**Background**

City fire brigades and flood-relief crews must empty flooded underground garages and underpasses where it isn't safe to send people. They need a tracked, petrol-engined drainage pump robot that drives in from the ramp, drags its own hose and pumps. Each crew has a plain workshop with hand tools. The maker is a mid-sized machinery builder with its own sheet-metal, welding, machining and paint shops. It buys castings, forgings, mouldings, springs, electronics, hydraulics and coatings from regional suppliers.

**Goals**

- Pump 600 m³/h against 6.5 m total head, at full flow until 300 mm of water is left.
- Run 2.5 hours on one filling of petrol.
- Drive at 3 km/h or more. Climb and turn on a wet 20° ramp while dragging 150 kg of filled hose. Cross a 100 mm kerb.
- Be driven by an operator standing 100 m away, and stop if the link is lost.
- Supply the crew's hydraulic tools: two circuits of 30 L/min and one of 70 L/min, at 140 bar.
- Daily checks and filter changes without lifting gear.

**Constraints**

- 60 a year, with a works cost of no more than €35,000.
- Fits a trailer bed of 2.0 × 1.5 m and passes under pipes at 1.4 m.
- No more than 1,000 kg ready to work. A crane may lift it with only two slings taut.
- Wades 350 mm of dirty water with grit, leaves and street litter.
- Water leaves through DN200 layflat hose. Tool couplers are flat-face ISO 16028: 1/2 inch for the two small circuits, 3/4 inch for the large one.
- 12 V electrics.

**Design reasoning**

**What the ramp and the water ask for**

The water power is 0.167 m³/s × 63.8 kPa = 10.6 kW. At about 70 % pump efficiency the shaft needs 15.4 kW.

I allow 895 kg ready to work. The first estimate was 730 kg dry. The sum by groups runs to about 825 kg, plus 70 kg of oil and petrol, so I load the structure with the heavier figure, 8.8 kN.

On the 20° ramp:

- The weight pulls back 3.0 kN, the hose 1.2 kN (friction 0.5) and rolling takes 0.7 kN. That is 2.4 kN per track.
- A turn on the spot adds 0.7 × 8.8 × cos 20° × 1.18 m / 4 / 0.946 m = 1.8 kN on one track.
- The worst track pulls 4.2 kN.

On a kerb the robot may rest on one axle per side, which puts 2.2 kN on each wheel.

**One engine, four kinds of work**

| Choice | Taken | Rejected, and why |
|---|---|---|
| Power path | Engine, gear pumps, oil motors | Shafts and clutches: the pump must swing, and the tools need oil anyway |
| Water pump | Axial, in line under the tub | Centrifugal: at about 800 rpm it needs a 270 mm impeller and a volute around it, too tall under a 490 mm floor |
| Inlet | Lowered by a cylinder | Fixed at kerb height: its bore is covered only above 386 mm of water |
| Control | Radio | Cable: it would be dragged beside the hose and run over |
| Hood | Flat facets, folded and welded | Pressed shells: tools don't pay at 60 a year and €35,000 |

A 29.5 kW V-twin drives two 12 cm³ gear pumps. They give 2 × 12 cm³ × 3,600 rpm = 86 L/min, about 79 after leakage. At 162 bar they take 69 of the engine's 78 N·m. The water pump can use all this oil, so the robot doesn't drive at full speed while it pumps at full flow.

**Tracks that turn on concrete**

Ten teeth at 72 mm pitch give a working radius of 115 mm, so 4.2 kN needs 480 N·m. A 315 cm³ wheel motor gives 600 N·m at 140 bar and drives the sprocket directly, without a reducer. At 30 L/min it turns at 90 rpm, which is 3.9 km/h. Its brake closes by spring.

Both ends of the track are raised for kerbs. Six wheel pairs per side carry the robot and two the upper run, all outside the guide horns. The 25 mm axle sees 2.2 kN × 44 mm at the rail, or 63 MPa. Gussets carry the side load of a turn into the beam.

In reverse, rated torque loads the idler with 5.24 × (1 + cos 44.6°) = 9.0 kN. The recoil spring is shut in at 283 N/mm × 32 mm = 9.1 kN, to stay still at rated torque and give when a stone enters the track. The first isn't shown, as the margin is less than a spring's tolerance. A screw sets the sag, with 42 mm of take-up and 45 mm of slack for changing the track.

**Getting the inlet down to the last water**

The 210 mm impeller runs at about 1,880 rpm in a 212 mm bore. The barrel is bored after welding, true to the bearing seats, because a 1 mm tip gap wouldn't survive the welds. The motor sits in the water stream behind the bearing pod, so no shaft or belt crosses the swing.

The pump pivots at the rear. The cylinder acts 775 mm ahead of the pivot; its 100 mm stroke turns the pump 7.4° and drops the basket 150 mm. The casing flange then stands 11 mm off the floor, and the highest blade tip is 268 mm up.

The cylinder pulls 10.7 kN. Pump and water weigh about 1.3 kN. Its push is limited to 20 bar, or 2.5 kN. That holds the pump down with 1.9 kN·m against about 0.5 kN·m of outlet thrust, and spares the basket on debris.

**Heat, petrol and air kept apart**

Two firewalls and a bulkhead part the engine from the petrol tank, oil tank, battery and controls. The engine breathes through the roof. While the robot pumps, about 10.6 kW ends up as heat in the oil; at 0.35 kW/K the cooler holds it 30 K over the outside air. With one 30 L/min tool, the surplus 49 L/min at 140 bar alone gives 11.4 kW, so slower engine running for tools is still to be worked out.

The cooler stands at the right flank, so it doesn't block the sloping grille. Its opening is the way to the oil filler, filter, valves and coupler plate.

**Materials and processes at 60 a year**

| Pieces | Material | Process, and what it asks |
|---|---|---|
| Beams, cross tubes, posts | Mild steel S235 | Sawn hollow section, welded; straight cuts and mitres |
| Rails, gussets, lugs | S235; 304 on the pump | Laser cut; flat outlines |
| Hood, firewalls, covers | Steel DC01, 2 mm | Laser cut, some also folded; clinch nuts where screws go |
| Tub | S235, 3 mm | Folded, welded tight |
| Barrel, pipe, basket | Stainless 304 | Sawn, rolled or laser cut, then welded |
| Impeller | Stainless 304 | Investment cast, tips turned; the twisted blades would be slow to mill |
| Pump shaft, seal sleeves | Stainless 420 | Turned, tracks hardened and ground |
| Road wheels, sprockets | Steel C45 | Turned; laser cut with hardened teeth |
| Idlers | Ductile iron | Sand cast, seats turned |
| Bell housing | Aluminium A356 | Sand cast, both pilots turned |

Engine, hydraulic units, tracks, bearings, cooler and electrics are bought, apart from a valve driver board of my own design.

**Hoses and leads that follow the motion**

The pump's three hoses hang in free loops between unions in the tub floor and elbows on the pump, outside the water stream. Travel hoses pass grommets in the floor. Fan 25 A, lamps 7 A, six valve coils 9 A, board and receiver 3 A make 44 A against a 50 A alternator; the draw of ignition and throttle servo is still to be added. If the radio link is lost, the valves lose their supply, the spools centre and the travel brakes close.

**Building and servicing it**

1. Weld and paint the frame, tub, tanks and hood.
2. Fit wheels, travel motors, forks and tracks.
3. Hang the cylinder and pump.
4. Bolt on the tub, then valves, cooler, tanks and power pack.
5. Fit the bulkhead and controls; fill and bleed the oil with the coupler plate tied back.
6. Lower the hood, put the plate on its studs through the grille opening, close the covers, then add the side plates and lifting eyes.

**Check against the brief**

| Target | Verdict |
|---|---|
| 600 m³/h at 6.5 m | To be tested; power allows 69 % efficiency |
| Full flow to 300 mm | Missed by calculation: 4.7 m/s in the 212 mm bore wants over 1 m of water above the inlet, and has 50 mm. The basket needs a wide roof that slows the inflow, to be sized to clear the guard plate behind it and the tracks, and tested for air drawn in by vortices; the impeller is covered down to 268 mm |
| 2.5 h | To be tested; 38 L, filled to the neck's foot, at about 11.5 L/h gives 3.3 h |
| 3 km/h | Met by calculation, 3.9 |
| 20° wet ramp with hose, turning | Torque met, 480 of 600 N·m; grip needs a friction of 0.51 to climb straight and more to turn, and is to be tested. On the spot the worst track needs 3.9 kN / 4.1 kN = 0.95, above the 0.7 assumed, so that turn fails; are wide curves, still to be worked out, enough for the buyer? |
| 100 mm kerb | Clearance met, 132 mm under the front water probe; grip and torque to mount it to be worked out and tested |
| 100 m control | Receiver rated 500 m; under concrete to be tested |
| Tool circuits | Flow met for the large circuit or both small ones, 79 L/min in all; all three at once need 130, so does the buyer run them together? Pressure at the couplers to be tested |
| Daily checks, filter | Hydraulic oil, petrol and return filter met, through grille and hatches; reach to the engine's dipstick and its own oil and air filters to be tested |
| 2.0 × 1.5 × 1.4 m | Met: 1.75 × 1.31 × 1.27 m |
| 1,000 kg | To be weighed; estimate 895 kg |
| Two slings | To be proof-loaded; by calculation 4.4 kN × 123 mm gives 65 MPa in the eye's arm, and × 321 mm about 90 MPa in the frame post, with upright slings; the sideways bending from slanted ones is to be added; eyes rated 1.12 t |
| Wade 350 mm | Height met, with the alarm at 400 and the tub floor at 490; the travel motors' seals in grit to be tested |
| DN200, ISO 16028, 12 V | Met: 203 mm hose tail, 1/2 and 3/4 inch flat-face couplers, 12 V battery and loads |
| €35,000 | Not costed, so the parts list must be priced before release; folded sheet, direct wheel motors and few castings serve it |

Weak spots, still open:

- The basket's face has ring-shaped bars with gaps of 20 mm, as gaps of 35 mm would admit a hand and the blades lie 205 mm behind. Litter clogs it sooner, and the engine must be stopped before clearing it. Flow among leaves is to be tested, and the basket enlarged if it chokes.
- The recoil spring has only 1 % over the reverse load, so it gives when reverse torque peaks above 600 N·m. At the motor's 770 N·m the idler bears 11.5 kN: the spring must be shut in harder, or the reverse pressure cut.
- Below about 250 mm the inlet is uncovered, and the pump draws air even with the roof. A small pump on the 3/4 inch outlet must take the rest.
- Petrol exhaust fills a closed garage, so people stay out until it is aired. A portable carbon monoxide meter, not yet in the parts list, must go with each robot to show when that is, and whoever carries it in wears breathing apparatus. The buyer has still to agree to this.

**Air in the inlet**

The roof isn't yet in the model that follows. It holds up the release, as do the recoil spring, the sums still to be worked out, the pricing of the parts list and the buyer's answers on the ramp, tools and exhaust.

design.py (build123d, millimetres) builds the pieces and their assembly, and ends with product, the parts list, where each made piece names the folder of its shop programs. Its other words: bodies: what moves as one, the first standing still; joins: how the copies of a body hold; joints: a tree, each at 0 in the pose drawn; stops: copies that meet at the end of a range; loops: pins that close a linkage; couples: gears, screws, belts and cables; followers: pushed along until they touch; springs: their two ends; cables: drawn only; order: each copy with the way it comes from, and how far; show: about six seconds of the product at work; yearly: how many are made in a year; spec: the ratings, loads, sizes and flows of such a product; drives: what moves each axis; tools: tool points with their payload. Part 1 of 6:

FILE: design.py
"""Tracked petrol drainage robot, 600 m3/h. x: to the panel side; y: to the rear; z: up."""

import math

from build123d import *


SIDES = (1, -1)  # left, right
SKIN = 2  # hood, covers and tanks
HEAVY = 3  # tub, side plates and stands
UNC = 11.11  # 7/16-14 UNC
PITCH = {3: 0.5, 4: 0.7, 5: 0.8, 6: 1, 8: 1.25, 10: 1.5, UNC: 1.814, 12: 1.75, 16: 2}
CLEAR = {3: 3.2, 4: 4.5, 5: 5.5, 6: 6.6, 8: 9, 10: 11, UNC: 12, 12: 13.5, 16: 17.5}
FINE = {14: 1.5, 27: 2, 30: 2}  # the pitches of oil ports and hose ends
MOUNTS = {"engine": (50, 30, 10, 28), "cooler": (30, 20, 8, 20)}  # across, high, thread, studs
CLINCH = {5: (6.4, 8.7, 2), 6: (8.7, 11, 4)}  # shank, body, height
STUD_D, STUD_L, STUD_HOLE = 8, 20, 10  # the tub's clinch studs, and the holes that go over them
CLIP_T, CLIP_SLOT, CLIP_GROOVE = 1.2, 1.3, 19  # DIN 471, 20 mm
KEY_DEPTH = {6: (6, 3.5, 2.8), 8: (7, 4, 3.3), 10: (8, 5, 3.3)}  # DIN 6885 by width: height, in the shaft, in the hub

# Tracks and wheels; dx is measured outward from the middle of a track
TRACK_X, TRACK_W, TRACK_LINKS = 473, 230, 53
CARCASS, LUG_H = 20, 16
TREAD = CARCASS + LUG_H
LUG_EDGE = [(16, -3), (34, -3), (48, 5), (68, 5), (80, 0), (92, 0)]  # across, and the lug's wave along the track
LUG_L, LUG_SLOPE, LUG_ROOT = 35, 8, 7
HORN_DX, HORN_W, HORN_H = 14, 14, 24  # guide horns
WINDOW_L, WINDOW_W = 40, 26
WHEEL_R, WHEEL_W, WHEEL_DX, WHEEL_DISH, WHEEL_RIM = 65, 34, 32, 4, 8
SINK = 0.5  # the wheels press so far into the rubber
WHEEL_Z = TREAD - SINK + WHEEL_R
WHEEL_Y = [-590 + 236 * k for k in range(6)]
SPROCKET_Y, SPROCKET_Z, SPROCKET_R = 726, 320, 106
TOP_RUN = SPROCKET_Z + SPROCKET_R
ROLLER_Y, ROLLER_Z = (-115, 288), TOP_RUN + SINK - WHEEL_R
IDLER_Y, IDLER_R = -729, 116
IDLER_Z = TOP_RUN - IDLER_R
AXLES = [(y, WHEEL_Z) for y in WHEEL_Y] + [(y, ROLLER_Z) for y in ROLLER_Y]
BEARING_D, BEARING_OD, BEARING_W = 20, 47, 20.6  # 3204-2RS
BEARING_SEAT = BEARING_OD - 0.02  # N7
BEARING_AT, SHOULDER_D, SEAL_W = 8, 40, 7  # its depth in the wheel, and the bore behind it, which holds the mud seal; the hubs are packed with grease
CAP_RING, CAP_RING_SEAT = 1.5, (51, 1.15)  # the O-ring's cord, and its seat round the cap's spigot
WHEEL_FACE = WHEEL_W - WHEEL_DISH
CAP_D, CAP_T, CAP_BOSS, CAP_H, CAP_PCD, CAP_POCKET = 78, 4, 44, 12, 62, 36
AXLE_D, AXLE_END = 25, 65
SPACER_D, SEAL_SLEEVE_L = 28, 10  # the mud seals of wheels and idlers run on ground stainless sleeves, which can be renewed
AXLE_SHOULDER = WHEEL_DX + BEARING_AT - SEAL_SLEEVE_L
AXLE_GROOVE = WHEEL_DX + BEARING_AT + BEARING_W

# Frame
BEAM_W, BEAM_H, BEAM_WALL, BEAM_Z = 80, 60, 5, 250
BEAM_Y = (-560, 590)
BEAM_LOW, BEAM_TOP = BEAM_Z - BEAM_H / 2, BEAM_Z + BEAM_H / 2
PLATE, LOBE_R, RAIL_BAND, LEG_W, ROLLER_POST_W = 12, 28, 30, 110, 56
GUSSET_T, GUSSET_W, GUSSET_H, GUSSET_TOE = 8, 24, 88, 6  # a pair at each leg leads the side load of a skid turn into the beam's corners
BEAM_CAP_EAR = (28, 48)  # the cap that shuts the beam's tail rises along the motor plate
TUBE, TUBE_WALL = 60, 4
CROSS_Y, POST_X = (-470, 30, 480), 315
TUB_Z = 490
CROSS_Z = TUB_Z - TUBE / 2
STUB_L = TRACK_X - BEAM_W / 2 - POST_X
TUB_BOLT_X, CRUSH_D = 150, 20
PROBE_Z, PROBE_D, PROBE_TAB_T = 150, 18, 8  # this probe tells that the robot has entered the water
FLOOD_PROBE = (215, 400)  # x and z of the probe that sounds the wading alarm, 90 under the tub's floor
WELD_GAP = 0.4  # play for a bar, neck or spigot that is welded in

# Side plates and lifting eyes
SIDE_PLATE_DX = 117
SIDE_PLATE_EDGE = [(-750, 414), (-60, 392), (630, 321), (701, 244), (624, 167), (0, 153), (-595, 73), (-614, 74), (-630, 84), (-805, 295), (-816, 370)]
EYE_Y = (-470, 500)
PAD_SIZE, PAD_HOLES, PAD_T, EYE_THREAD = (124, 98), (94, 70), 20, 22
ARM, ARM_WALL = 50, 3

# Idler, fork and tensioner
IDLER_W, IDLER_RIM, IDLER_WEB, IDLER_HUB, IDLER_HUB_W = 24, 12, 12, 74, 62
IDLER_RIB = IDLER_HUB_W / 2 - SEAL_W - BEARING_W
FORK_GAP, CHEEK_T, CHEEK_R = 64, 8, 25
STEM, GUIDE, STEM_WALL = 90, 100, 4  # square hollow sections, one sliding in the other
SPRING_Z = BEAM_TOP + GUIDE / 2
# The spring (283 N/mm) is shut in the fork's stem behind two pins at 9.1 kN, more than the 9.0 kN that rated torque in reverse puts on the idler.
# The screw pushes on its seat, and so sets the track's sag without loading the spring further. A stone closes it to 12.4 kN, where the seat meets the recoil stop.
FORK_NECK, FORK_PLATE_T = 123, 10  # from the idler's axis to the fork's plate
SPRING_WIRE, SPRING_OD, SPRING_COILS, SPRING_FREE, SPRING_L, RECOIL = 16, 80, 9, 255, 223, 12
SPRING_Y = IDLER_Y + FORK_NECK + FORK_PLATE_T
SEAT_D, SEAT_T, SEAT_PILOT, SEAT_PILOT_L = 80, 10, 45, 10
SEAT_NOSE, SEAT_L, SEAT_SOCKET = 26, 22, 4  # its nose reaches between the pins to the screw
STEM_PIN_D, STEM_PIN_X = 12, 20
STEM_PIN_AT = SPRING_L + SEAT_T + STEM_PIN_D / 2
STEM_L = STEM_PIN_AT + 12
SLACKEN, GUIDE_END_T, TENSION_SCREW_L, LOCK_NUT_H = 45, 15, 120, 8  # drawn back so far, the idler lets the track come off
GUIDE_Y = (-545, SPRING_Y + STEM_L + SLACKEN)
TENSION_HEAD_Y = SPRING_Y + SPRING_L + SEAT_L - SEAT_SOCKET + TENSION_SCREW_L
TAKE_UP = TENSION_HEAD_Y - GUIDE_Y[1] - GUIDE_END_T - LOCK_NUT_H  # 42, which takes up 1.9 % of the track's length

# Travel drive
TEETH, TOOTH_H, TOOTH_ROOT, TOOTH_TIP, SPROCKET_T = 10, 18, 34, 16, 20
HUB_PILOT, HUB_FLANGE, HUB_FLANGE_T, HUB_NECK, HUB_PCD = 50, 100, 12, 58, 76
HUB_DX = (-34, 14)
MOTOR_PLATE_R, MOTOR_PLATE_Y, MOTOR_PLATE_T = 96, 520, 20
MOTOR_DX = -BEAM_W / 2 - MOTOR_PLATE_T
MOTOR_SPIGOT, MOTOR_PCD, MOTOR_SHAFT, MOTOR_FLANGE_T = 100, 160, 32, 16  # the wheel motor's four-bolt flange
MOTOR_PORT = (90, 20, -180)  # forward, apart, inward
END_WASHER_D, END_WASHER_T = 48, 8

# Water pump; its pieces are drawn with z along the flow
PUMP_Z = 280
PIPE_D, CASING_WALL, PIPE_WALL = 220, 6, 3  # DN200 tube
BASKET_Y, BASKET_R, BASKET_T = -750, 113, 4
BASKET_RINGS, SPOKE_W = [(103, 83), (77, 57), (51, 31)], 9  # gaps of 20 keep a hand out
BASKET_EYE, BAND_W = 20, 12
RODS, ROD_D, ROD_R, ROD_BEND = 12, 5, 104.5, 8
HOOPS, HOOP_D, HOOP_PITCH = 5, 4, 16
FLANGE_D, FLANGE_T, FLANGE_PCD, FLANGE_BOLTS = 270, 10, 248, 8
INLET_Y, BASKET_FLANGE_T, BASKET_BORE = -640, 5, 204
CASING_L, GASKET_T, GASKET_SET = 330, 2, 1.7
CASING_BORE, CASING_BORED = 212, 152  # bored round the impeller after welding, true to the pod's bearing seats
PIPE_Y, PIPE_END = INLET_Y + CASING_L + GASKET_SET, 770
TAIL_L, TAIL_D, TAIL_BARB, TAIL_BORE = 90, 203, 209, 196  # for DN200 layflat hose
POD_Y, POD_D, POD_L = -441, 100, 158  # the blades lie 205 behind the basket's face and 115 behind its 12 mm slots, out of a finger's reach
POD_SEAL, POD_SEAT, POD_CLIP, POD_CAVITY, POD_FLARE = 5, 14, 69, 70, (106, 136)  # behind the vanes the pod flares to the motor's flange
POD_BORE, THRUST_BEARING_W, PUMP_BEARING_W = 62, 25.4, 17  # H7; a 3305-2RS in front takes the impeller's thrust, a 6305-2RS steadies the shaft behind it
POD_SHOULDER = 54  # it touches the front bearing's outer ring only
POD_SPIGOT, POD_SPIGOT_L, POD_PCD, POD_FLANGE, POD_FLATS, POD_THREAD_L = 100, 8, 125, 148, 112, 19  # ISO 3019-2 four-bolt flange 100 B4
# From the front: a silicon carbide face seal, an oil chamber with a filling and a draining plug, a lip seal, and two bearings that are greased for life
POD_NOSE, POD_MOUTH, POD_WEB, POD_THROAT, SEAL_D = -43, 76, -22, 34, 40
OIL_CHAMBER, OIL_PLUG_PCD = (64, -12, 2), 56  # across, from, to
FACE_SEAT_L, FACE_SEAL_L = 8, 19
VANES, VANE_AT, VANE_L, VANE_LIP, VANE_TURN = 5, 4, 100, 34, 38
BLADES, IMPELLER_D, BLADE_H, BLADE_ANGLE = 4, 210, 50, 8
BLADE_LEADS = (200, 340)  # mm a turn at the leading and the trailing edge: 600 m3/h against 6.5 m at 1,880 rpm and 78 N m
IMPELLER_AT, IMPELLER_L, IMPELLER_NOSE, IMPELLER_BOSS = -121, 74, 64, 38  # along the pod
THRUST_T, NUT_WASHER = 5, (17, 40, 6)  # the nut, tightened to 20 kN, clamps the cast hub between a heavy washer and a hardened ring on the shaft's shoulder
SHAFT_D, SHAFT_SEAT, SHAFT_COLLAR, SHAFT_ENDS = 20, 25, 32, (IMPELLER_AT - NUT_WASHER[2] - 16, 106)
SHAFT_KEYS = ((IMPELLER_AT + 40, 50, 6, SHAFT_D), (88, 32, 8, SHAFT_SEAT))  # middle, length, width, and the seat's diameter
SLEEVE_D, SLEEVE_NOSE, SLEEVE_AT = 40, 33, (POD_CLIP + 0.3, POD_L - POD_SPIGOT_L - 0.3)  # its nose touches the bearing's inner ring only
POD_RING, POD_RING_SEAT = 2, (POD_SPIGOT + 5.2, 1.5)  # the O-ring's cord, and its seat round the motor's spigot
PUMP_MOTOR_D, PUMP_MOTOR_L, PUMP_MOTOR_FLANGE_T, PUMP_MOTOR_SHAFT_L, PORT_FACE = 112, 210, 14, 50, 52  # the water passes it in 260 cm2, and its flange in 235
# Straight adaptors are screwed into the motor's side ports from outside, through nozzles on the pipe that leave them 4 of play all round. Each carries a gland plate,
# which finds its own place on the nozzle's face within 2.5 and 2 degrees, and is screwed down last
PORTS = {"main": (165, 27, 32, 155), "drain": (50, 14, 20, 130)}  # along the motor, thread, the adaptor's shank and length
HOSE_ENDS = {"main": (30, 24, 45, 75), "drain": (14, 12, 25, 45)}  # ISO 8434-1 cones 20S and 8L: thread, hose, the elbow's rise and reach
PORT_Y = {kind: POD_Y + POD_L + port[0] for kind, port in PORTS.items()}
HOSE_X = {kind: PORT_FACE + port[3] + HOSE_ENDS[kind][2] for kind, port in PORTS.items()}
NOZZLE_HOLE, NOZZLE_BORE, NOZZLE_NECK, NOZZLE_H, NOZZLE_FLANGE, NOZZLE_FLANGE_T = 48, 40, 54, 26, 88, 10
GLAND_D, GLAND_T, GLAND_PLAY, GLAND_PCD, GLAND_HOLE, GLAND_WASHER = 92, 12, 0.5, 72, 11, (6.4, 18, 1.6)
GLAND_RING, GLAND_FACE_RING, GLAND_FACE_SEAT, GLAND_GROOVE = 2.5, 50, (55, 1.9), (2, 5.5, 8.65)  # the O-rings' cord; the face ring's bore and seat; the bore ring's groove: deep, from, to
INLET_PROBE_Y, INLET_PROBE_R, INLET_PROBE_ANGLE = -565, 140, 45  # level with the top of the inlet at every height of the lift

# Pump lift
PIVOT_Y, PIVOT_Z, BOSS_D, BOSS_L, BUSH_OD, BUSH_L, BUSH_FLANGE = 415, 420, 40, 160, 23, 21.5, 1.5
LUG_T, PIN_D, PIN_HOLE, LUG_R = 10, 19.95, 20.1, 22
HANGER_X = BOSS_L / 2 + BUSH_FLANGE + 0.5 + LUG_T / 2
SADDLE_W, SADDLE_T = 110, 10
RAM_Y, RAM_LOW, RAM_CLOSED, RAM_STROKE, RAM_EYE_W = -360, 425, 275, 100, 25
RAM_TOP = RAM_LOW + RAM_CLOSED  # the cylinder's own ends stop the pump, short of the guard and of the floor
RAM_PORTS, RAM_PORT_X = (46, 174), 32  # they face the right-hand side, clear of the gallows
LUG_X = RAM_EYE_W / 2 + 0.5 + LUG_T / 2
GALLOWS_W = 45

# Guard plate in front of the pump
GUARD_X, GUARD_Y, GUARD_L, GUARD_LEAN, GUARD_LIP, GUARD_ARCH = 325, -680, 252, 18, (34, 65), 143  # the lip follows the tub's nose: its reach at the ends and in the middle
GUARD_SLOT, GUARD_PITCH = (38, 14), (52, 26)
GUARD_CHEEK, GUARD_FLANGE = 150, 40
GUARD_STUDS = [(s * x, y) for x, y in ((190, -706), (GUARD_X + 22, -575)) for s in SIDES]

# Tub and hood; the hood's sizes are those of its inner faces
TUB_H = 145
FLOOR_Z, HOOD_Z = TUB_Z + HEAVY, TUB_Z + TUB_H + SKIN
SIDE_X, REAR_Y = 468, 803
NOSE_Y, CHEEK, FLANK_Y = -746, (342, -713), -500  # the plan at the tub's rim
CHIN_Z, CREASE_Z, RIDGE_Z, TAIL_Z = 783, 983, 1238, 1149
BROW_Y, SLOPE_ANGLE, SHOULDER_ANGLE = -600, 45, 60
HOOD_FOOT, HOOD_SCREW_X = 30, 454
POCKET_Y, POCKET_NOTCH, POCKET_SIZE, POCKET_TAB = (-350, 57, 464), (30, 45), (36, 48, 28), 16
SEAM = 2  # round flush covers
GRILLE = [(-295, -180), (295, -180), (276, 298), (-276, 298)]
GRILLE_SLOT, GRILLE_PITCH, GRILLE_ROW = (30, 9), (40, 20), -150
FRAME_LAP, FRAME_LIP, SCREW_INSET = 16, 24, 11  # backing frames
HATCH = [(-8, 24), (348, 24), (348, 211), (-8, 243)]
MESH = [(32, 10), (324, 10), (317, 159), (30, 138)]
MESH_HOLE, MESH_PITCH = 7, (9.5, 8.3)
DOOR = [(460, 715), (770, 715), (770, 960), (460, 960)]
LATCH, LATCH_HOLE, LATCH_D = (505, 838), 50, 60
HINGE_Y, HINGE_Z, HINGE_RISE, HINGE_HOLES = DOOR[1][0] + SEAM / 2, (750, 922), 6, (12.5, 11)
RECESS, RECESS_DEPTH, RECESS_RIM = [(15, 21), (220, 21), (148, 308), (-30, 161)], 61, [12, 12, 10, 9]
COUPLER_STUD_INSET, COUPLER_STUD_HOLE, COUPLER_PLATE_LAP = 6, 7.5, 5  # the plate lies behind the recess on four studs, and comes away inward with all its hoses on
COUPLERS = {"small": [(4, 158), (50, 195)], "tool": [(38, 80), (92, 80), (42, 142), (97, 142)], "large": [(150, 90), (110, 208)]}
COUPLER_SIZE = {"small": (16, 22, 48), "tool": (22, 32, 60), "large": (27, 40, 70)}  # bulkhead thread, body, length; ISO 16028
TETHER_SCREWS = [(u, v + COUPLER_SIZE[size][1] / 2 + 7) for size in ("tool", "large") for u, v in COUPLERS[size]]
COWL_X, COWL_Y, COWL_Z, COWL_ANGLES = 150, (92, 506), 1266, (45, 50, 50)  # front, side, rear
COWL_SLOT, COWL_PITCH, COWL_EYE, COWL_FOOT = (27, 9), (43, 19), 40, 40
COWL_BOSS = (30, 46, 58)  # bore, collar, flange
COWL_SCREWS = [(s * x, y) for s in SIDES for x, y in ((176, 470), (196, 800))]  # on the roof, from its ridge
STACK_Y, STACK_D, STACK_HOLE = 280, 64, 80  # the air cleaner draws outside air from under the cowl, through the roof
LAMP_X, LAMP_Y, LAMP_Z, PEDESTAL_W, PEDESTAL_Y = 348, -552, 1063, 68, -570
REAR_LAMP_Y, REAR_LAMP_Z, REAR_PEDESTAL_L = 838, 1083, 52
LAMP_SIZE, LAMP_RISE, LAMP_PIVOT, LAMP_LEAD, LEAD_HOLE = 100, 89, 22, 19, 8
REAR_LEAD = (LAMP_X, REAR_LAMP_Z - 30)
REAR_COVER, AERIAL = [(-444, 640), (300, 640), (300, 1120), (-370, 1120), (-444, 990)], (400, 980)  # over the petrol tank's bay and the engine bay
REAR_VENTS, REAR_PITCH, VENT_SLOT = [((-252, 252), (662, 1100)), ((-420, -290), (662, 732))], (46, 18), (38, 11)  # x and z of the hot air's outlet and of the vent for petrol fumes
COOLER_COVER, COOLER_PITCH = [(-492, 644), (8, 644), (8, 976), (-492, 976)], (42, 15)  # the oil cooler's outlet in the right flank
COOLER_LAP, DUCT_PLAY, DUCT_W = [13, 22, 13, 22], 3, 20  # a frame of foam on the cover reaches through the flank to the cooler

# Control panel, as y and z on the left flank
GAUGE_PLATE = [(-277, 780), (-107, 780), (-107, 940), (-277, 940)]
SWITCH_PLATE = [(-95, 780), (275, 780), (275, 940), (-95, 940)]
VISOR_Y, VISOR_Z, VISOR_STRIP, VISOR_DEEP = (-296, 294), (780, 959), 17, (27, 36, 44)
VISOR_SCREWS = [(y, 949) for y in (-284, -155, 0, 155, 282)] + [(y, 792) for y in (-286, 284)]
OIL_GAUGE, HEAT_GAUGE, HOUR_METER = (-222, 860), (-148, 860), (-48, 900)
SELECTORS = [(18, 900), (78, 900), (140, 900), (78, 828)]
KEY_SWITCH, STOP_BUTTON, PILOT_LAMPS = (-42, 828), (140, 828), [(240, 898), (240, 828)]
KEY_PLATE, OIL_LAMP = [(-66, 796), (48, 796), (48, 862), (-66, 862)], (12, 844)
METER_D, BEZELS, HOUR_D, CONTROL_D, PILOT_D = 52, (68, 60), 36, 22, 12
EAR, SCALLOP = 24, 9  # the plates' top edge dips between the screws
GAUGE_SCREWS = [(OIL_GAUGE[0], OIL_GAUGE[1] + 41)]  # it keeps the gauge's bracket from turning
LEGEND, NAME_PLATE = (30, 15, 30), (30, 9)  # the selectors' plates: wide, below and above the axis
NAME_PLATES = [(y, z - drop) for drop, controls in ((57, [OIL_GAUGE, HEAT_GAUGE]), (29, [HOUR_METER, *SELECTORS, STOP_BUTTON, *PILOT_LAMPS])) for y, z in controls]

# Engine and oil pumps
BED_X, BED_Y, BED_W, BED_H, BED_WALL = 215, (10, 520), 60, 30, 3
MOUNT_PAD, MOUNT_PAD_T = (44, 70), 10
MOUNT_Y, MOUNT_H, ENGINE_PLATE_T = (55, 475), 30, 8
ENGINE_PLATE_Z = FLOOR_Z + BED_H + MOUNT_PAD_T + MOUNT_H
ENGINE_Y, CRANK_H = 430, 133  # the power take-off face, and the crank's height over the base
CRANK_Z = ENGINE_PLATE_Z + ENGINE_PLATE_T + CRANK_H
ENGINE_FEET = [(s * 110, y) for s in SIDES for y in (-210, -40)]
CRANK_D, CRANK_L, ENGINE_PILOT, ENGINE_PCD = 28.6, 72, 146.05, 196.85  # SAE J609 flange B, tapped 7/16-14 UNC
SILENCER, SILENCER_D = (95, 230), 130
TAIL_PIPE_X, TAIL_PIPE_D, TAIL_PIPE_OUT, TAIL_PIPE_HOLE = -120, 42, 70, 60  # it ends outside the rear cover
SHIELD_RISE, SHIELD_L = 80, 380
SHIELD_SCREWS = [(s * 150, y) for s in SIDES for y in (-14, 14)]
BELL_L, BELL_FLANGE, BELL_FLANGE_T, BELL_END_T, BELL_OUT, BELL_IN = 130, 224, 14, 18, (78, 68), (69, 60)
PUMP_PILOT, PUMP_HOLES, PUMP_FLANGE_T, PUMP_SHAFT = 82.55, 106.4, 14, 19  # SAE A two-bolt flange
SUCTION_Z = 528
SUMP_DRAIN, DRAIN_COCK = (-115, -254, -119), (-115, 120)  # on the engine, and in the tub's floor

# Engine bay. Two firewalls and a bulkhead part it from tanks, battery and controls. The engine's fan draws 0.45 m3/s of outside air from the nose meshes and the grille
# through the bulkhead, and blows it over the fins and the silencer and out through 0.09 m2 of slots in the rear cover. The oil tank's walls warm that air by 1 K.
BAY_X, BULKHEAD_Y, BULKHEAD_TOE, SHELF_Z = 260, 60, 6, 598  # the bulkhead steps forward over the engine's mounts
BULKHEAD_FLANGE, BULKHEAD_FLANGE_Z, BULKHEAD_SCREWS = 32, (720, 1170), [(42, z) for z in (750, 945, 1140)]
FAN_SCREEN, FAN_HOLE, FAN_COLLAR, SHROUD_Y = 190, 184, 206, -335
BULKHEAD_HOLES, SUCTION_NOTCH = [(232, 674), (232, 632)], 48  # for the oil pumps' hoses
WALL_HOLES, WALL_HOLE_D = [(110, 975), (440, 745), (440, 705)], 20  # y and z: loom or petrol hose; on the left only, the earth lead and the starter's lead
WALL_COVER = [(190, 910), (450, 910), (450, 1130), (190, 1130)]  # behind the hatches, for plugs, dipstick and air cleaner
EDGE_GAP, EDGE_SEAL_W = 10, 8  # under the roof
MAT_Y, MAT_Z, MAT_T = (70, 780), (505, 885), 10  # between the right-hand firewall and the petrol tank

# Tanks (length, width, height), cooler and valves. Nothing stands behind the grille, whose opening is the way to the oil's filler and filter, the valves and the couplers' plate;
# the sight glass is read through its slots.
OIL_TANK, OIL_TANK_Y, BAFFLE_X, OIL_SEAM_X = (400, 256, 470), -160, -80, 140  # too deep a channel for the brake, it has a seam in its floor
OIL_LEVEL, SIGHT_X = FLOOR_Z + 390, -50  # 39 L
OIL_LID = {"filter": (-135, -30), "sensor": (140, 60)}
OIL_NECK_AT, OIL_NECK_D, OIL_NECK_L, OIL_NECK_HOLE = (20, 920), 55, 175, (62, 44)  # from the tank's front wall, square to the grille
DRAIN_X, DRAIN_Z = (90, 130, 170), 925  # leak oil: two small couplers, pump motor
CLEAN_OUT, CLEAN_OUT_D, CLEAN_OUT_BORE, CLEAN_OUT_PCD, CLEAN_OUT_T = (30, -38), 170, 120, 145, 8
TANK_DRAINS, TANK_DRAIN_HOLE = [(-150, -100), (-318, 200)], 36  # the plugs of oil and petrol are reached from under the tub
FUEL_TANK, FUEL_TANK_AT = (730, 138, 396), (-351, 395)  # wholly behind its firewall; 15 clear of the screw pockets and 16 of the hood's foot
FUEL_SENDER, FILLER, NECK_D, NECK_HOLE, NECK_BEND = -297, (170, 102), 50, 60, 100  # the filler as a point on the right shoulder
SOCKETS = {20: (1.5, 30), 42: (2, 52)}  # thread: pitch, outside
SOCKET_H, SOCKET_IN = 14, 4
FOOT_W, FOOT_L, FOOT_HOLE, OIL_FEET_X, FUEL_FEET_X = 40, 34, 20, 170, 45
COOLER_SIZE, COOLER_AT, COOLER_HEADER, COOLER_SHROUD = (460, 324, 94), (-428, -242, 810), 30, 24  # the middle of its outer face
COOLER_FEET, COOLER_FOOT_T, COOLER_FOOT_L = [(s * 170, w) for s in SIDES for w in (18, 118)], 14, 136  # along the cooler, and inward from its outer face
COOLER_STAND_L = 390
COOLER_STAND_Z = COOLER_AT[2] - COOLER_SIZE[1] / 2 - COOLER_FOOT_T - MOUNTS["cooler"][1]
COOLER_MOUNTS = [(COOLER_AT[0] + w, COOLER_AT[1] + u) for u, w in COOLER_FEET]
COOLER_STUDS = [(COOLER_AT[0] + w, COOLER_AT[1] + math.copysign(COOLER_STAND_L / 2 + FOOT_HOLE, u)) for u, w in COOLER_FEET]
VALVE_Y, VALVE_TOP, SECTIONS = -605, 630, ["left track", "lift", "right track", "water pump", "large", "tool A", "tool B"]
SECTION_X = {name: 130 - 40 * k for k, name in enumerate(SECTIONS)}
VALVE_ENDS, VALVE_ROW = (175, -155), 22
VALVE_STUDS = [(x, VALVE_Y + s * 58) for x in VALVE_ENDS for s in SIDES]
HOSE_HOLES, HOSE_HOLE_D, PROBE_HOLE = [(s * x, -395) for s in SIDES for x in (155, 110)], 30, (POST_X, -395)  # the probes' leads hang behind the frame's post, clear of the track
UNIONS = {"main": [(s * HOSE_X["main"], -545) for s in SIDES], "drain": [(HOSE_X["drain"], -420)]}  # in the tub's floor, each in the plane of its hose's loop
OIL_STUDS = [(x * OIL_FEET_X, OIL_TANK_Y + s * (OIL_TANK[1] / 2 + SKIN + FOOT_HOLE)) for s in (-1, 1) for x in SIDES]
FUEL_STUDS = [(FUEL_TANK_AT[0] + x * FUEL_FEET_X, FUEL_TANK_AT[1] + s * (FUEL_TANK[0] / 2 + FOOT_HOLE)) for s in (-1, 1) for x in SIDES]

# Battery and controls. The battery stands on the stand's foot, and tilts out through the side door
STAND_X, STAND_Y, STAND_TOP, STAND_FOOT, STAND_RIB, STAND_KNEE = 272, (462, 776), 1040, 128, 18, 700
BATTERY, BATTERY_AT = (129, 238, 203), (STAND_X + 65, sum(STAND_Y) / 2)
STRAP_W, STRAP_FOOT, STRAP_GAP, STRAP_SPLAY, STRAP_X = 36, 34, 4, 4, -2  # the strap keeps clear of the posts; its feet stand clear, so the nuts draw it onto the case
STRAP_STUDS = [(BATTERY_AT[0] + STRAP_X, BATTERY_AT[1] + s * (BATTERY[1] / 2 + 20)) for s in SIDES]
STAND_STUDS = [(STAND_X + x, y) for x in (24, STAND_FOOT - 22) for _, y in STRAP_STUDS]
EARTH_STUDS = [(370, 410), (425, 700)]  # masked from the powder
FLOOR_STUDS = OIL_STUDS + FUEL_STUDS + COOLER_STUDS + VALVE_STUDS + STAND_STUDS + STRAP_STUDS + EARTH_STUDS
BOX, BOX_AT, BOX_WALL, BOX_LID, BOX_LUGS, BOX_SCREWS = (200, 150, 60), (580, 850), 3, 4, (170, 170), (184, 134)
BOARD, BOARD_HOLES, BOARD_T, BOARD_Z = (164, 110), (154, 100), 1.6, 10
GLANDS_V, GLAND_Z, PLUG_U = (-45, -15, 15, 45), 38, -54
RELAY_BOX, RECEIVER, ISOLATOR = (580, 992), (730, 960), (730, 825)
RELAY_LUGS, RECEIVER_LUGS, ISOLATOR_LUGS, LUG_PLATE = 170, 120, 84, 3


def turn(degrees):
    return math.cos(math.radians(degrees)), math.sin(math.radians(degrees))


def meet(a, b, c):
    """The point that three planes share."""
    (p, u), (q, v), (r, w) = [(f.z_dir.dot(f.origin), f.z_dir) for f in (a, b, c)]
    return (v.cross(w) * p + w.cross(u) * q + u.cross(v) * r) / u.dot(v.cross(w))


def through(origin, along, toward):
    """The plane through three points, with x along the first two."""
    return Plane(origin, x_dir=along - origin, z_dir=(along - origin).cross(toward - origin))


def other(point):
    """The same point on the right-hand side."""
    return Vector(-point.X, point.Y, point.Z)


def turned_over(plane):
    """The mirror image of a left-hand facet: x and y run as on the left, z points inward from the outer face."""
    return Plane(other(plane.origin + plane.z_dir * SKIN), x_dir=other(plane.x_dir), z_dir=-other(plane.z_dir))


def on(plane, u=0, v=0, w=0):
    return plane.origin + plane.x_dir * u + plane.y_dir * v + plane.z_dir * w


def inset(corners, by):
    """A polygon, taken anticlockwise, with its edges moved in by one distance, or by one each."""
    points = [Vector(p) for p in corners]
    steps = by if isinstance(by, list) else [by] * len(points)
    inward = [(b - a).normalized().rotate(Axis.Z, 90) for a, b in zip(points, points[1:] + points[:1])]
    moved = []
    for k, p in enumerate(points):
        (m, a), (n, b) = (inward[k - 1], steps[k - 1]), (inward[k], steps[k])
        cross = m.X * n.Y - m.Y * n.X
        moved.append((p.X + (a * n.Y - b * m.Y) / cross, p.Y + (b * m.X - a * n.X) / cross))
    return moved


def grid(width, height):
    return [(u * width / 2, v * height / 2) for u, v in ((-1, -1), (1, -1), (1, 1), (-1, 1))]


def ring(count, pcd, start=0):
    return [tuple(pcd / 2 * c for c in turn(start + 360 * k / count)) for k in range(count)]


# The hood's facets, each with z outward, and its corners on the left-hand side
BROW = Vector(SIDE_X, BROW_Y, CREASE_Z)
SIDE = Plane((SIDE_X, 0, 0), x_dir=(0, 1, 0), z_dir=(1, 0, 0))
RIGHT_SIDE = Plane((-SIDE_X - SKIN, 0, 0), x_dir=(0, 1, 0), z_dir=(1, 0, 0))  # z inward
BACK = Plane((0, REAR_Y, 0), x_dir=(1, 0, 0), z_dir=(0, -1, 0)).offset(-SKIN)  # z inward
SLOPE = Plane((0, BROW_Y, CREASE_Z)).rotated((SLOPE_ANGLE, 0, 0))
SHOULDER = Plane((SIDE_X, 0, CREASE_Z), x_dir=(0, 1, 0), z_dir=(turn(SHOULDER_ANGLE)[1], 0, turn(SHOULDER_ANGLE)[0]))
RIDGE = meet(SLOPE, SHOULDER, Plane.XY.offset(RIDGE_Z))
TAIL = meet(SHOULDER, BACK.offset(SKIN), Plane.XY.offset(TAIL_Z))
ROOF = through(Vector(0, RIDGE.Y, RIDGE_Z), RIDGE, TAIL)
CHIN = meet(SLOPE, Plane.YZ, Plane.XY.offset(CHIN_Z))
NOSE_FOOT, CHEEK_FOOT, FLANK_FOOT = Vector(0, NOSE_Y, HOOD_Z), Vector(*CHEEK, HOOD_Z), Vector(SIDE_X, FLANK_Y, HOOD_Z)
REAR_FOOT, REAR_CREASE = Vector(SIDE_X, REAR_Y, HOOD_Z), Vector(SIDE_X, REAR_Y, CREASE_Z)
NOSE = through(NOSE_FOOT, CHEEK_FOOT, CHIN)
CORNER = through(CHEEK_FOOT, FLANK_FOOT, BROW)
JAW = meet(SLOPE, NOSE, CORNER)
RECESS_BACK = CORNER.offset(-RECESS_DEPTH)
COWL_FRONT = Plane((0, COWL_Y[0], COWL_Z)).rotated((COWL_ANGLES[0], 0, 0))
COWL_SIDE = Plane((COWL_X, 0, COWL_Z), x_dir=(0, 1, 0), z_dir=(turn(COWL_ANGLES[1])[1], 0, turn(COWL_ANGLES[1])[0]))
COWL_REAR = Plane((0, COWL_Y[1], COWL_Z)).rotated((-COWL_ANGLES[2], 0, 0))
COWL_EYE_V = -37
GUARD = Plane((0, GUARD_Y, TUB_Z)).rotated((90 + GUARD_LEAN, 0, 0))
STAND = Plane((STAND_X, 0, 0), x_dir=(0, 1, 0), z_dir=(1, 0, 0))
NECK_MOUTH = other(on(SHOULDER, *FILLER, 6))
NECK_REACH = 118  # from the mouth to where the two straights cross
NECK_KNEE = NECK_MOUTH - other(SHOULDER.z_dir) * NECK_REACH
FUEL_LID_Z = FLOOR_Z + FUEL_TANK[2]
OIL_LID_Z = FLOOR_Z + OIL_TANK[2]
STACK = ROOF.to_local_coords(meet(ROOF, Plane.YZ, Plane.XZ.offset(-STACK_Y)))
WALL_TOP = [(y, meet(ROOF.offset(-EDGE_GAP), Plane.YZ, Plane.XZ.offset(-y)).Z) for y in (BULKHEAD_TOE, BULKHEAD_Y + SKIN / 2, REAR_Y - 4)]  # at the front, the bulkhead and the rear

# Turned profiles, as (radius, z) with z rising
WHEEL_OUTSIDE = [(WHEEL_R - 1, 0), (WHEEL_R, 1), (WHEEL_R, WHEEL_W - 1), (WHEEL_R - 1, WHEEL_W)]
WHEEL_INSIDE = [(SHOULDER_D / 2 + 0.5, 0), (SHOULDER_D / 2, 0.5), (SHOULDER_D / 2, BEARING_AT), (BEARING_SEAT / 2, BEARING_AT), (BEARING_SEAT / 2, BEARING_AT + BEARING_W),
                (BEARING_OD / 2 + 0.3, WHEEL_FACE - CAP_RING_SEAT[1]), (CAP_RING_SEAT[0] / 2, WHEEL_FACE - CAP_RING_SEAT[1]), (CAP_RING_SEAT[0] / 2, WHEEL_FACE),
                (WHEEL_R - WHEEL_RIM - 2, WHEEL_FACE), (WHEEL_R - WHEEL_RIM, WHEEL_W)]
CAP_SPIGOT = BEARING_AT + BEARING_W - WHEEL_FACE
CAP_OUTSIDE = [(BEARING_OD / 2 - 0.5, CAP_SPIGOT), (BEARING_OD / 2 - 0.1, CAP_SPIGOT + 0.4), (BEARING_OD / 2 - 0.1, 0), (CAP_D / 2, 0), (CAP_D / 2, CAP_T - 1), (CAP_D / 2 - 1, CAP_T),
               (CAP_BOSS / 2, CAP_T), (CAP_BOSS / 2, CAP_H - 3), (CAP_BOSS / 2 - 3, CAP_H)]
CAP_INSIDE = [(CAP_POCKET / 2, CAP_SPIGOT), (CAP_POCKET / 2, CAP_H - 5), (0, CAP_H - 5)]


def both_ends(half):
    return [(r, -z) for r, z in half[::-1]] + half


AXLE_OUTSIDE = both_ends([(AXLE_D / 2, AXLE_SHOULDER - 1.2), (AXLE_D / 2 - 0.5, AXLE_SHOULDER), (BEARING_D / 2, AXLE_SHOULDER), (BEARING_D / 2, AXLE_END - 1), (BEARING_D / 2 - 1, AXLE_END)])
IDLER_AXLE_OUTSIDE = both_ends([(AXLE_D / 2, IDLER_RIB), (BEARING_D / 2, IDLER_RIB), (BEARING_D / 2, FORK_GAP / 2 - 0.5), (BEARING_D / 2 - 0.5, FORK_GAP / 2)])
IDLER_INSIDE = both_ends([(SHOULDER_D / 2, IDLER_RIB), (BEARING_SEAT / 2, IDLER_RIB), (BEARING_SEAT / 2, IDLER_HUB_W / 2 - 0.5), (BEARING_OD / 2 + 0.5, IDLER_HUB_W / 2)])
IDLER_HALF = [(IDLER_R, IDLER_W / 2 - 1), (IDLER_R - 1, IDLER_W / 2), (IDLER_R - IDLER_RIM, IDLER_W / 2), (IDLER_R - IDLER_RIM - 6, IDLER_WEB / 2),
              (IDLER_HUB / 2 + 7, IDLER_WEB / 2), (IDLER_HUB / 2 + 1, IDLER_WEB / 2 + 6), (IDLER_HUB / 2, IDLER_HUB_W / 2)]
SEAT_OUTSIDE = [(SEAT_PILOT / 2 - 1, -SEAT_PILOT_L), (SEAT_PILOT / 2, 1 - SEAT_PILOT_L), (SEAT_PILOT / 2, 0), (SEAT_D / 2, 0), (SEAT_D / 2, SEAT_T - 1), (SEAT_D / 2 - 1, SEAT_T),
                (SEAT_NOSE / 2, SEAT_T), (SEAT_NOSE / 2, SEAT_L - 1), (SEAT_NOSE / 2 - 1, SEAT_L)]
SEAT_INSIDE = [(0, SEAT_L - SEAT_SOCKET), (8.25, SEAT_L - SEAT_SOCKET), (8.25, SEAT_L)]
HUB_SEAT = -SPROCKET_T / 2
HUB_OUTSIDE = [(HUB_NECK / 2 - 1, HUB_DX[0]), (HUB_NECK / 2, HUB_DX[0] + 1), (HUB_NECK / 2, HUB_SEAT - HUB_FLANGE_T), (HUB_FLANGE / 2, HUB_SEAT - HUB_FLANGE_T), (HUB_FLANGE / 2, HUB_SEAT),
               (HUB_PILOT / 2 - 0.05, HUB_SEAT), (HUB_PILOT / 2 - 0.05, HUB_DX[1] - 1), (HUB_PILOT / 2 - 1, HUB_DX[1])]


def bored(d, z0, z1, edge=0.5):
    return [(d / 2 + edge, z0), (d / 2, z0 + edge), (d / 2, z1 - edge), (d / 2 + edge, z1)]


def barrel(d, z0, z1, edge=0.5):
    return [(d / 2 - edge, z0), (d / 2, z0 + edge), (d / 2, z1 - edge), (d / 2 - edge, z1)]


HUB_INSIDE = bored(MOTOR_SHAFT, *HUB_DX)
SEAL_SLEEVE_OUTSIDE = [(SPACER_D / 2, 0), (SPACER_D / 2, SEAL_SLEEVE_L - 1.5), (SPACER_D / 2 - 0.5, SEAL_SLEEVE_L)]  # the cone leads the lip on
SEAL_SLEEVE_INSIDE = bored(BEARING_D + 0.05, 0, SEAL_SLEEVE_L)
CASING_INSIDE = [(CASING_BORE / 2, 0), (CASING_BORE / 2, CASING_BORED), (PIPE_D / 2 - CASING_WALL, CASING_BORED + 2), (PIPE_D / 2 - CASING_WALL, CASING_L)]
POD_OUTSIDE = barrel(POD_D, POD_NOSE, POD_L, 1)[:2] + [(POD_D / 2, POD_FLARE[0]), (POD_FLANGE / 2, POD_FLARE[1])] + barrel(POD_FLANGE, POD_NOSE, POD_L, 1)[2:]
FACE_SEAT_AT = POD_WEB - 1
POD_FRONT = [(POD_MOUTH / 2, POD_NOSE), (POD_MOUTH / 2, POD_WEB), (SEAL_D / 2 + 0.5, POD_WEB), (SEAL_D / 2, POD_WEB + 1.5), (SEAL_D / 2, FACE_SEAT_AT + FACE_SEAT_L), (POD_THROAT / 2, FACE_SEAT_AT + FACE_SEAT_L)]
POD_INSIDE = [(POD_THROAT / 2, POD_SEAL), (SEAL_D / 2, POD_SEAL), (SEAL_D / 2, POD_SEAL + SEAL_W - 0.5), (SEAL_D / 2 + 0.5, POD_SEAL + SEAL_W),
              (POD_SHOULDER / 2, POD_SEAL + SEAL_W), (POD_SHOULDER / 2, POD_SEAT), (POD_BORE / 2, POD_SEAT), (POD_BORE / 2, POD_CLIP + 7),
              (POD_CAVITY / 2, POD_CLIP + 11), (POD_CAVITY / 2, POD_FLARE[0] + 4), (POD_SPIGOT / 2, POD_L - POD_SPIGOT_L - 4), (POD_SPIGOT / 2, POD_L - POD_RING_SEAT[1] - 0.3), (POD_SPIGOT / 2 + 0.3, POD_L - POD_RING_SEAT[1]),
              (POD_RING_SEAT[0] / 2, POD_L - POD_RING_SEAT[1]), (POD_RING_SEAT[0] / 2, POD_L)]  # seal 25 x 40 x 7
POD_GROOVE = (65, POD_CLIP, POD_CLIP + 2.15)  # DIN 472, 62 mm
COLLAR_AT = (POD_SEAT + THRUST_BEARING_W, POD_CLIP - PUMP_BEARING_W)  # the shaft's collar, between the two bearings
IMPELLER_END, HUB_F7, SEAT_K6, SEAL_TRACK = IMPELLER_AT + IMPELLER_L, SHAFT_D - 0.04, SHAFT_SEAT + 0.01, SHAFT_SEAT - 0.04  # the front bearing passes over the seals' track without scoring it
SHAFT_SHOULDER = IMPELLER_END + THRUST_T
SHAFT_OUTSIDE = [(6.5, SHAFT_ENDS[0]), (8, SHAFT_ENDS[0] + 1.5), (8, IMPELLER_AT + 6), (SHAFT_D / 2 - 0.5, IMPELLER_AT + 6), (HUB_F7 / 2, IMPELLER_AT + 6.5), (HUB_F7 / 2, SHAFT_SHOULDER),
                 (SHAFT_SEAT / 2 - 0.4, SHAFT_SHOULDER), (SEAL_TRACK / 2, SHAFT_SHOULDER + 1.5), (SEAL_TRACK / 2, POD_SEAT - 1), (SEAT_K6 / 2, POD_SEAT), (SEAT_K6 / 2, COLLAR_AT[0]),
                 (SHAFT_COLLAR / 2, COLLAR_AT[0]), (SHAFT_COLLAR / 2, COLLAR_AT[1]), (SEAT_K6 / 2, COLLAR_AT[1]), (SEAT_K6 / 2, POD_CLIP),
                 (SEAL_TRACK / 2, POD_CLIP + 1), (SEAL_TRACK / 2, SHAFT_ENDS[1] - 0.5), (SHAFT_SEAT / 2 - 0.5, SHAFT_ENDS[1])]
THRUST_OUTSIDE, THRUST_INSIDE = barrel(IMPELLER_BOSS, 0, THRUST_T, 0.3), bored(SHAFT_D + 0.05, 0, THRUST_T, 0.2)
SHAFT_RELIEF = (13, IMPELLER_AT + 2, IMPELLER_AT + 6)
IMPELLER_HUB = [(IMPELLER_NOSE / 2, 0), (POD_D / 2, 14), (POD_D / 2, IMPELLER_L - 1), (POD_D / 2 - 6, IMPELLER_L - 1), (POD_D / 2 - 7, 19), (IMPELLER_NOSE / 2, 12),
                (IMPELLER_BOSS / 2 + 3, 12), (IMPELLER_BOSS / 2 + 1, 14), (IMPELLER_BOSS / 2, IMPELLER_L)]
IMPELLER_INSIDE = bored(SHAFT_D, 0, IMPELLER_L)
BLADE_AT = 17.5
SLEEVE_OUTSIDE = [(SLEEVE_NOSE / 2, SLEEVE_AT[0]), (SLEEVE_D / 2, SLEEVE_AT[0] + 6), *barrel(SLEEVE_D, *SLEEVE_AT)[2:]]
SLEEVE_INSIDE = bored(SHAFT_SEAT, *SLEEVE_AT)
NOZZLE_IN = 6  # the spigot goes through the curved wall all round
NOZZLE_OUTSIDE = [*barrel(NOZZLE_HOLE - WELD_GAP, -NOZZLE_IN, 0)[:2], ((NOZZLE_HOLE - WELD_GAP) / 2, 0), (NOZZLE_NECK / 2, 0), (NOZZLE_NECK / 2, NOZZLE_H - NOZZLE_FLANGE_T),
                  *barrel(NOZZLE_FLANGE, NOZZLE_H - NOZZLE_FLANGE_T, NOZZLE_H)]
NOZZLE_INSIDE, GLAND_HOLES = bored(NOZZLE_BORE, -NOZZLE_IN, NOZZLE_H), ring(4, GLAND_PCD, 45)
GLAND_OUTSIDE = barrel(GLAND_D, 0, GLAND_T)
GLAND_INSIDE = {kind: [(GLAND_FACE_SEAT[0] / 2, 0), (GLAND_FACE_SEAT[0] / 2, GLAND_FACE_SEAT[1]), *bored(port[2] + GLAND_PLAY, GLAND_FACE_SEAT[1], GLAND_T, 1)] for kind, port in PORTS.items()}
GLAND_GROOVES = {kind: (port[2] + 2 * GLAND_GROOVE[0], *GLAND_GROOVE[1:]) for kind, port in PORTS.items()}
TAIL_OUTSIDE = [(PIPE_D / 2 - PIPE_WALL - 1.4, -8), (PIPE_D / 2 - PIPE_WALL - WELD_GAP, -7), (PIPE_D / 2 - PIPE_WALL - WELD_GAP, 0), (PIPE_D / 2 - 1, 0), (PIPE_D / 2 - 1, 10), (TAIL_D / 2, 16),
                (TAIL_D / 2, TAIL_L - 26), (TAIL_BARB / 2, TAIL_L - 19), (TAIL_BARB / 2, TAIL_L - 12), (TAIL_D / 2 - 1, TAIL_L)]
TAIL_INSIDE = [(PIPE_D / 2 - PIPE_WALL - 3, -8), (TAIL_BORE / 2, 12), (TAIL_BORE / 2, TAIL_L)]
BOSS_OUTSIDE, BOSS_INSIDE = barrel(BOSS_D, -BOSS_L / 2, BOSS_L / 2), bored(BUSH_OD, -BOSS_L / 2, BOSS_L / 2)
PIVOT_GRIP, RAM_GRIP = HANGER_X + LUG_T / 2 + 0.5, LUG_X + LUG_T / 2 + 0.5
PIN_END = 5
BELL_OUTSIDE = [(BELL_FLANGE / 2, 0), (BELL_FLANGE / 2, BELL_FLANGE_T), (BELL_OUT[0] + 5, BELL_FLANGE_T), (BELL_OUT[0], BELL_FLANGE_T + 6), (BELL_OUT[1], BELL_L)]
BELL_INSIDE = [(ENGINE_PILOT / 2 + 0.5, 0), (ENGINE_PILOT / 2, 0.5), (ENGINE_PILOT / 2, 6), (BELL_IN[0], 6), (BELL_IN[1], BELL_L - BELL_END_T - 4), (BELL_IN[1] - 4, BELL_L - BELL_END_T),
               (PUMP_PILOT / 2, BELL_L - BELL_END_T), (PUMP_PILOT / 2, BELL_L - 0.5), (PUMP_PILOT / 2 + 0.5, BELL_L)]


# ---- Features that many pieces share

CUT = Mode.SUBTRACT


def outline(corners, plane=Plane.XY):
    with BuildSketch(plane) as sketch:
        Polygon(*corners, align=None)
    return sketch.sketch


def half_section(outside, inside=None):
    """The section to revolve about z: up the outside and back down the bore."""
    bore = list(inside or [(0, outside[0][1]), (0, outside[-1][1])])
    if inside and bore[-1][1] < outside[-1][1]:
        bore.append((0, outside[-1][1]))
    if inside and bore[0][1] > outside[0][1]:
        bore.insert(0, (0, outside[0][1]))
    return outline([*outside, *bore[::-1]], Plane.XZ)


def groove(d, z0, z1, to):
    return outline([(d / 2, z0), (to / 2, z0), (to / 2, z1), (d / 2, z1)], Plane.XZ)

def tangents(circles):
    """For circles (x, y, r) taken anticlockwise: the outward direction of the straight that leaves each, in degrees."""
    return [math.degrees(math.atan2(y1 - y0, x1 - x0) - math.acos((r0 - r1) / math.hypot(x1 - x0, y1 - y0))) for (x0, y0, r0), (x1, y1, r1) in zip(circles, circles[1:] + circles[:1])]


def wrapped(circles, grow=0):
    """The outline that a band takes round circles (x, y, r), anticlockwise; r may be 0."""
    leaves = tangents(circles)
    point = lambda c, a: Vector(c[:2]) + Vector(turn(a)) * (c[2] + grow)
    with BuildSketch() as sketch:
        with BuildLine():
            for k, circle in enumerate(circles):
                sweep = (leaves[k] - leaves[k - 1]) % 360
                if circle[2] + grow:
                    ThreePointArc(*[point(circle, leaves[k] - sweep * f) for f in (1, 0.5, 0)])
                Line(point(circle, leaves[k]), point(circles[(k + 1) % len(circles)], leaves[k]))
        make_face()
    return sketch.sketch


def pattern(shape, points, plane):
    return Sketch([shape.face().moved(plane.location * Pos(*p)) for p in points])


def holes(points, d, plane=Plane.XY):
    with BuildSketch() as hole:
        Circle(d / 2)
    return pattern(hole.sketch, points, plane)


def slots(points, size, plane=Plane.XY):
    with BuildSketch() as slot:
        SlotOverall(*size)
    return pattern(slot.sketch, points, plane)


def perforated(blank, *openings):
    return Face(blank.face().outer_wire(), [face.outer_wire() for opening in openings for face in opening.faces()])


def pierce(*sketches, depth=SKIN):
    """Cuts through the sheet that lies on the sketches' plane."""
    for sketch in sketches:
        reach = sketch.faces()[0].normal_at() * (depth + 0.5)
        add([Solid.extrude(face.translate(-reach), reach * 2) for face in sketch.faces()], mode=CUT)


def field(corners, pitch, start, size, stagger=True):
    """The places of a pattern of slots or holes that lie wholly inside a convex outline."""
    edges = [(a, (b[0] - a[0], b[1] - a[1])) for a, b in zip(corners, corners[1:] + corners[:1])]
    inside = lambda x, y: all(u * (y - a[1]) - v * (x - a[0]) >= size[1] / 2 * math.hypot(u, v) for a, (u, v) in edges)
    places = [(start[0] + pitch[0] * (i + stagger * (j % 2) / 2), start[1] + pitch[1] * j) for j in range(-30, 31) for i in range(-40, 41)]
    return [(x, y) for x, y in places if all(inside(x + s * (size[0] - size[1]) / 2, y) for s in SIDES)]


def window(corners, by, notch=16):
    """The opening behind a cover, with its corners left standing for the screws."""
    points = [Vector(p) for p in inset(corners, by)]
    return [tuple(p + (q - p).normalized() * notch)[:2] for k, p in enumerate(points) for q in (points[k - 1], points[(k + 1) % len(points)])]


def folded(facets, t, radius=None):
    """Sheet bent from one blank. Each facet lies on one face of the sheet, anticlockwise as seen from the other; a facet is bent from the first earlier one whose edge it shares. Other shared edges are seams."""
    radius = radius or t
    facets = [[Vector(p) for p in facet] for facet in facets]
    planes = [Plane(f[0], x_dir=f[1] - f[0], z_dir=sum((a.cross(b) for a, b in zip(f, f[1:] + f[:1])), Vector())) for f in facets]
    steps, bends = [[0.0] * len(f) for f in facets], []
    for j, child in enumerate(facets):
        shared = [(i, a, b) for i in range(j) for a, p in enumerate(facets[i]) for b, q in enumerate(child)
                  if (p - child[(b + 1) % len(child)]).length + (q - facets[i][(a + 1) % len(facets[i])]).length < 0.01]
        for i, a, b in shared:
            steps[i][a] = steps[j][b] = 0.3
        for i, a, b in shared[:1]:
            along = (facets[i][(a + 1) % len(facets[i])] - facets[i][a]).normalized()
            angle = math.degrees(math.atan2(planes[i].z_dir.cross(planes[j].z_dir).dot(along), planes[i].z_dir.dot(planes[j].z_dir)))
            steps[i][a] = steps[j][b] = (radius + t * (angle < 0)) * math.tan(math.radians(abs(angle) / 2))
            bends.append((i, a, j, b, along, angle))
    flats = [[on(plane, *p) for p in inset([plane.to_local_coords(p) for p in f], step)] for f, plane, step in zip(facets, planes, steps)]
    with BuildPart() as sheet:
        for flat, plane in zip(flats, planes):
            extrude(Face(Wire.make_polygon(flat)), amount=t, dir=plane.z_dir)
        for i, a, j, b, along, angle in bends:
            start, normal = flats[i][a], planes[i].z_dir
            reach = lambda k, n: (flats[k][n % len(flats[k])] - start).dot(along)
            relief = [t / 2 if steps[i][n % len(steps[i])] > 0.3 else 0 for n in (a - 1, a + 1)]
            p, q = [start + along * s for s in (max(relief[0], reach(j, b + 1)), min(reach(i, a + 1) - relief[1], reach(j, b)))]
            hinge = Axis(p - normal * radius, along) if angle > 0 else Axis(p + normal * (radius + t), -along)
            revolve(Face(Wire.make_polygon([p, q, q + normal * t, p + normal * t])), hinge, abs(angle))
    return sheet.part


def strip(path, width):
    """The facets of a strip that follows a path (x, z), centred on y = 0; its thickness lies to the left of the path."""
    return [[(x0, -width / 2, z0), (x1, -width / 2, z1), (x1, width / 2, z1), (x0, width / 2, z0)] for (x0, z0), (x1, z1) in zip(path, path[1:])]


def mirrored(facet):
    return [other(Vector(p)) for p in facet[::-1]]


def box_tube(w, h, wall, z0, z1, mitres=(0, 0)):
    """Hollow section along z. A mitre of 1 or -1 slants that end by 45 degrees, longer or shorter toward +x."""
    with BuildPart() as tube:
        with BuildSketch(Plane.XY.offset(z0 - w)):
            RectangleRounded(w, h, 2 * wall)
            RectangleRounded(w - 2 * wall, h - 2 * wall, wall, mode=CUT)
        extrude(amount=z1 - z0 + 2 * w)
        split(bisect_by=Plane((0, 0, z0), z_dir=(mitres[0], 0, 1)))
        split(bisect_by=Plane((0, 0, z1), z_dir=(mitres[1], 0, -1)))
    return tube.part


def tapped(d, depth):
    """A blind tapped hole into a face at z = 0, with the tap drill's run-out and point."""
    core, end = (d - PITCH[d]) / 2, depth + 3 * PITCH[d]
    with BuildPart() as hole:
        revolve(half_section([(core, -end), (core, -depth), (d / 2, -depth), (d / 2, 0)], [(0, -end - 0.6 * core), (0, 0)]), Axis.Z)
    return hole.part


def keyway(shaft, width):
    """The section of a hub's keyway, toward +x."""
    return outline([(0, -width / 2), *[(shaft / 2 + KEY_DEPTH[width][2], s * width / 2) for s in (-1, 1)], (0, width / 2)])


# ---- Frame


def make_track_beam():
    return box_tube(BEAM_W, BEAM_H, BEAM_WALL, 0, BEAM_Y[1] - BEAM_Y[0])


def make_cross_tube():
    with BuildPart() as tube:
        add(box_tube(TUBE, TUBE, TUBE_WALL, -POST_X, POST_X, (1, 1)))
        pierce(holes([(0, s * TUB_BOLT_X) for s in SIDES], CRUSH_D + 0.25, Plane.YZ), depth=TUBE)
    return tube.part


def make_crush_sleeve():
    with BuildPart() as sleeve:
        revolve(groove(CLEAR[10], -TUBE, 0, CRUSH_D), Axis.Z)
    return sleeve.part
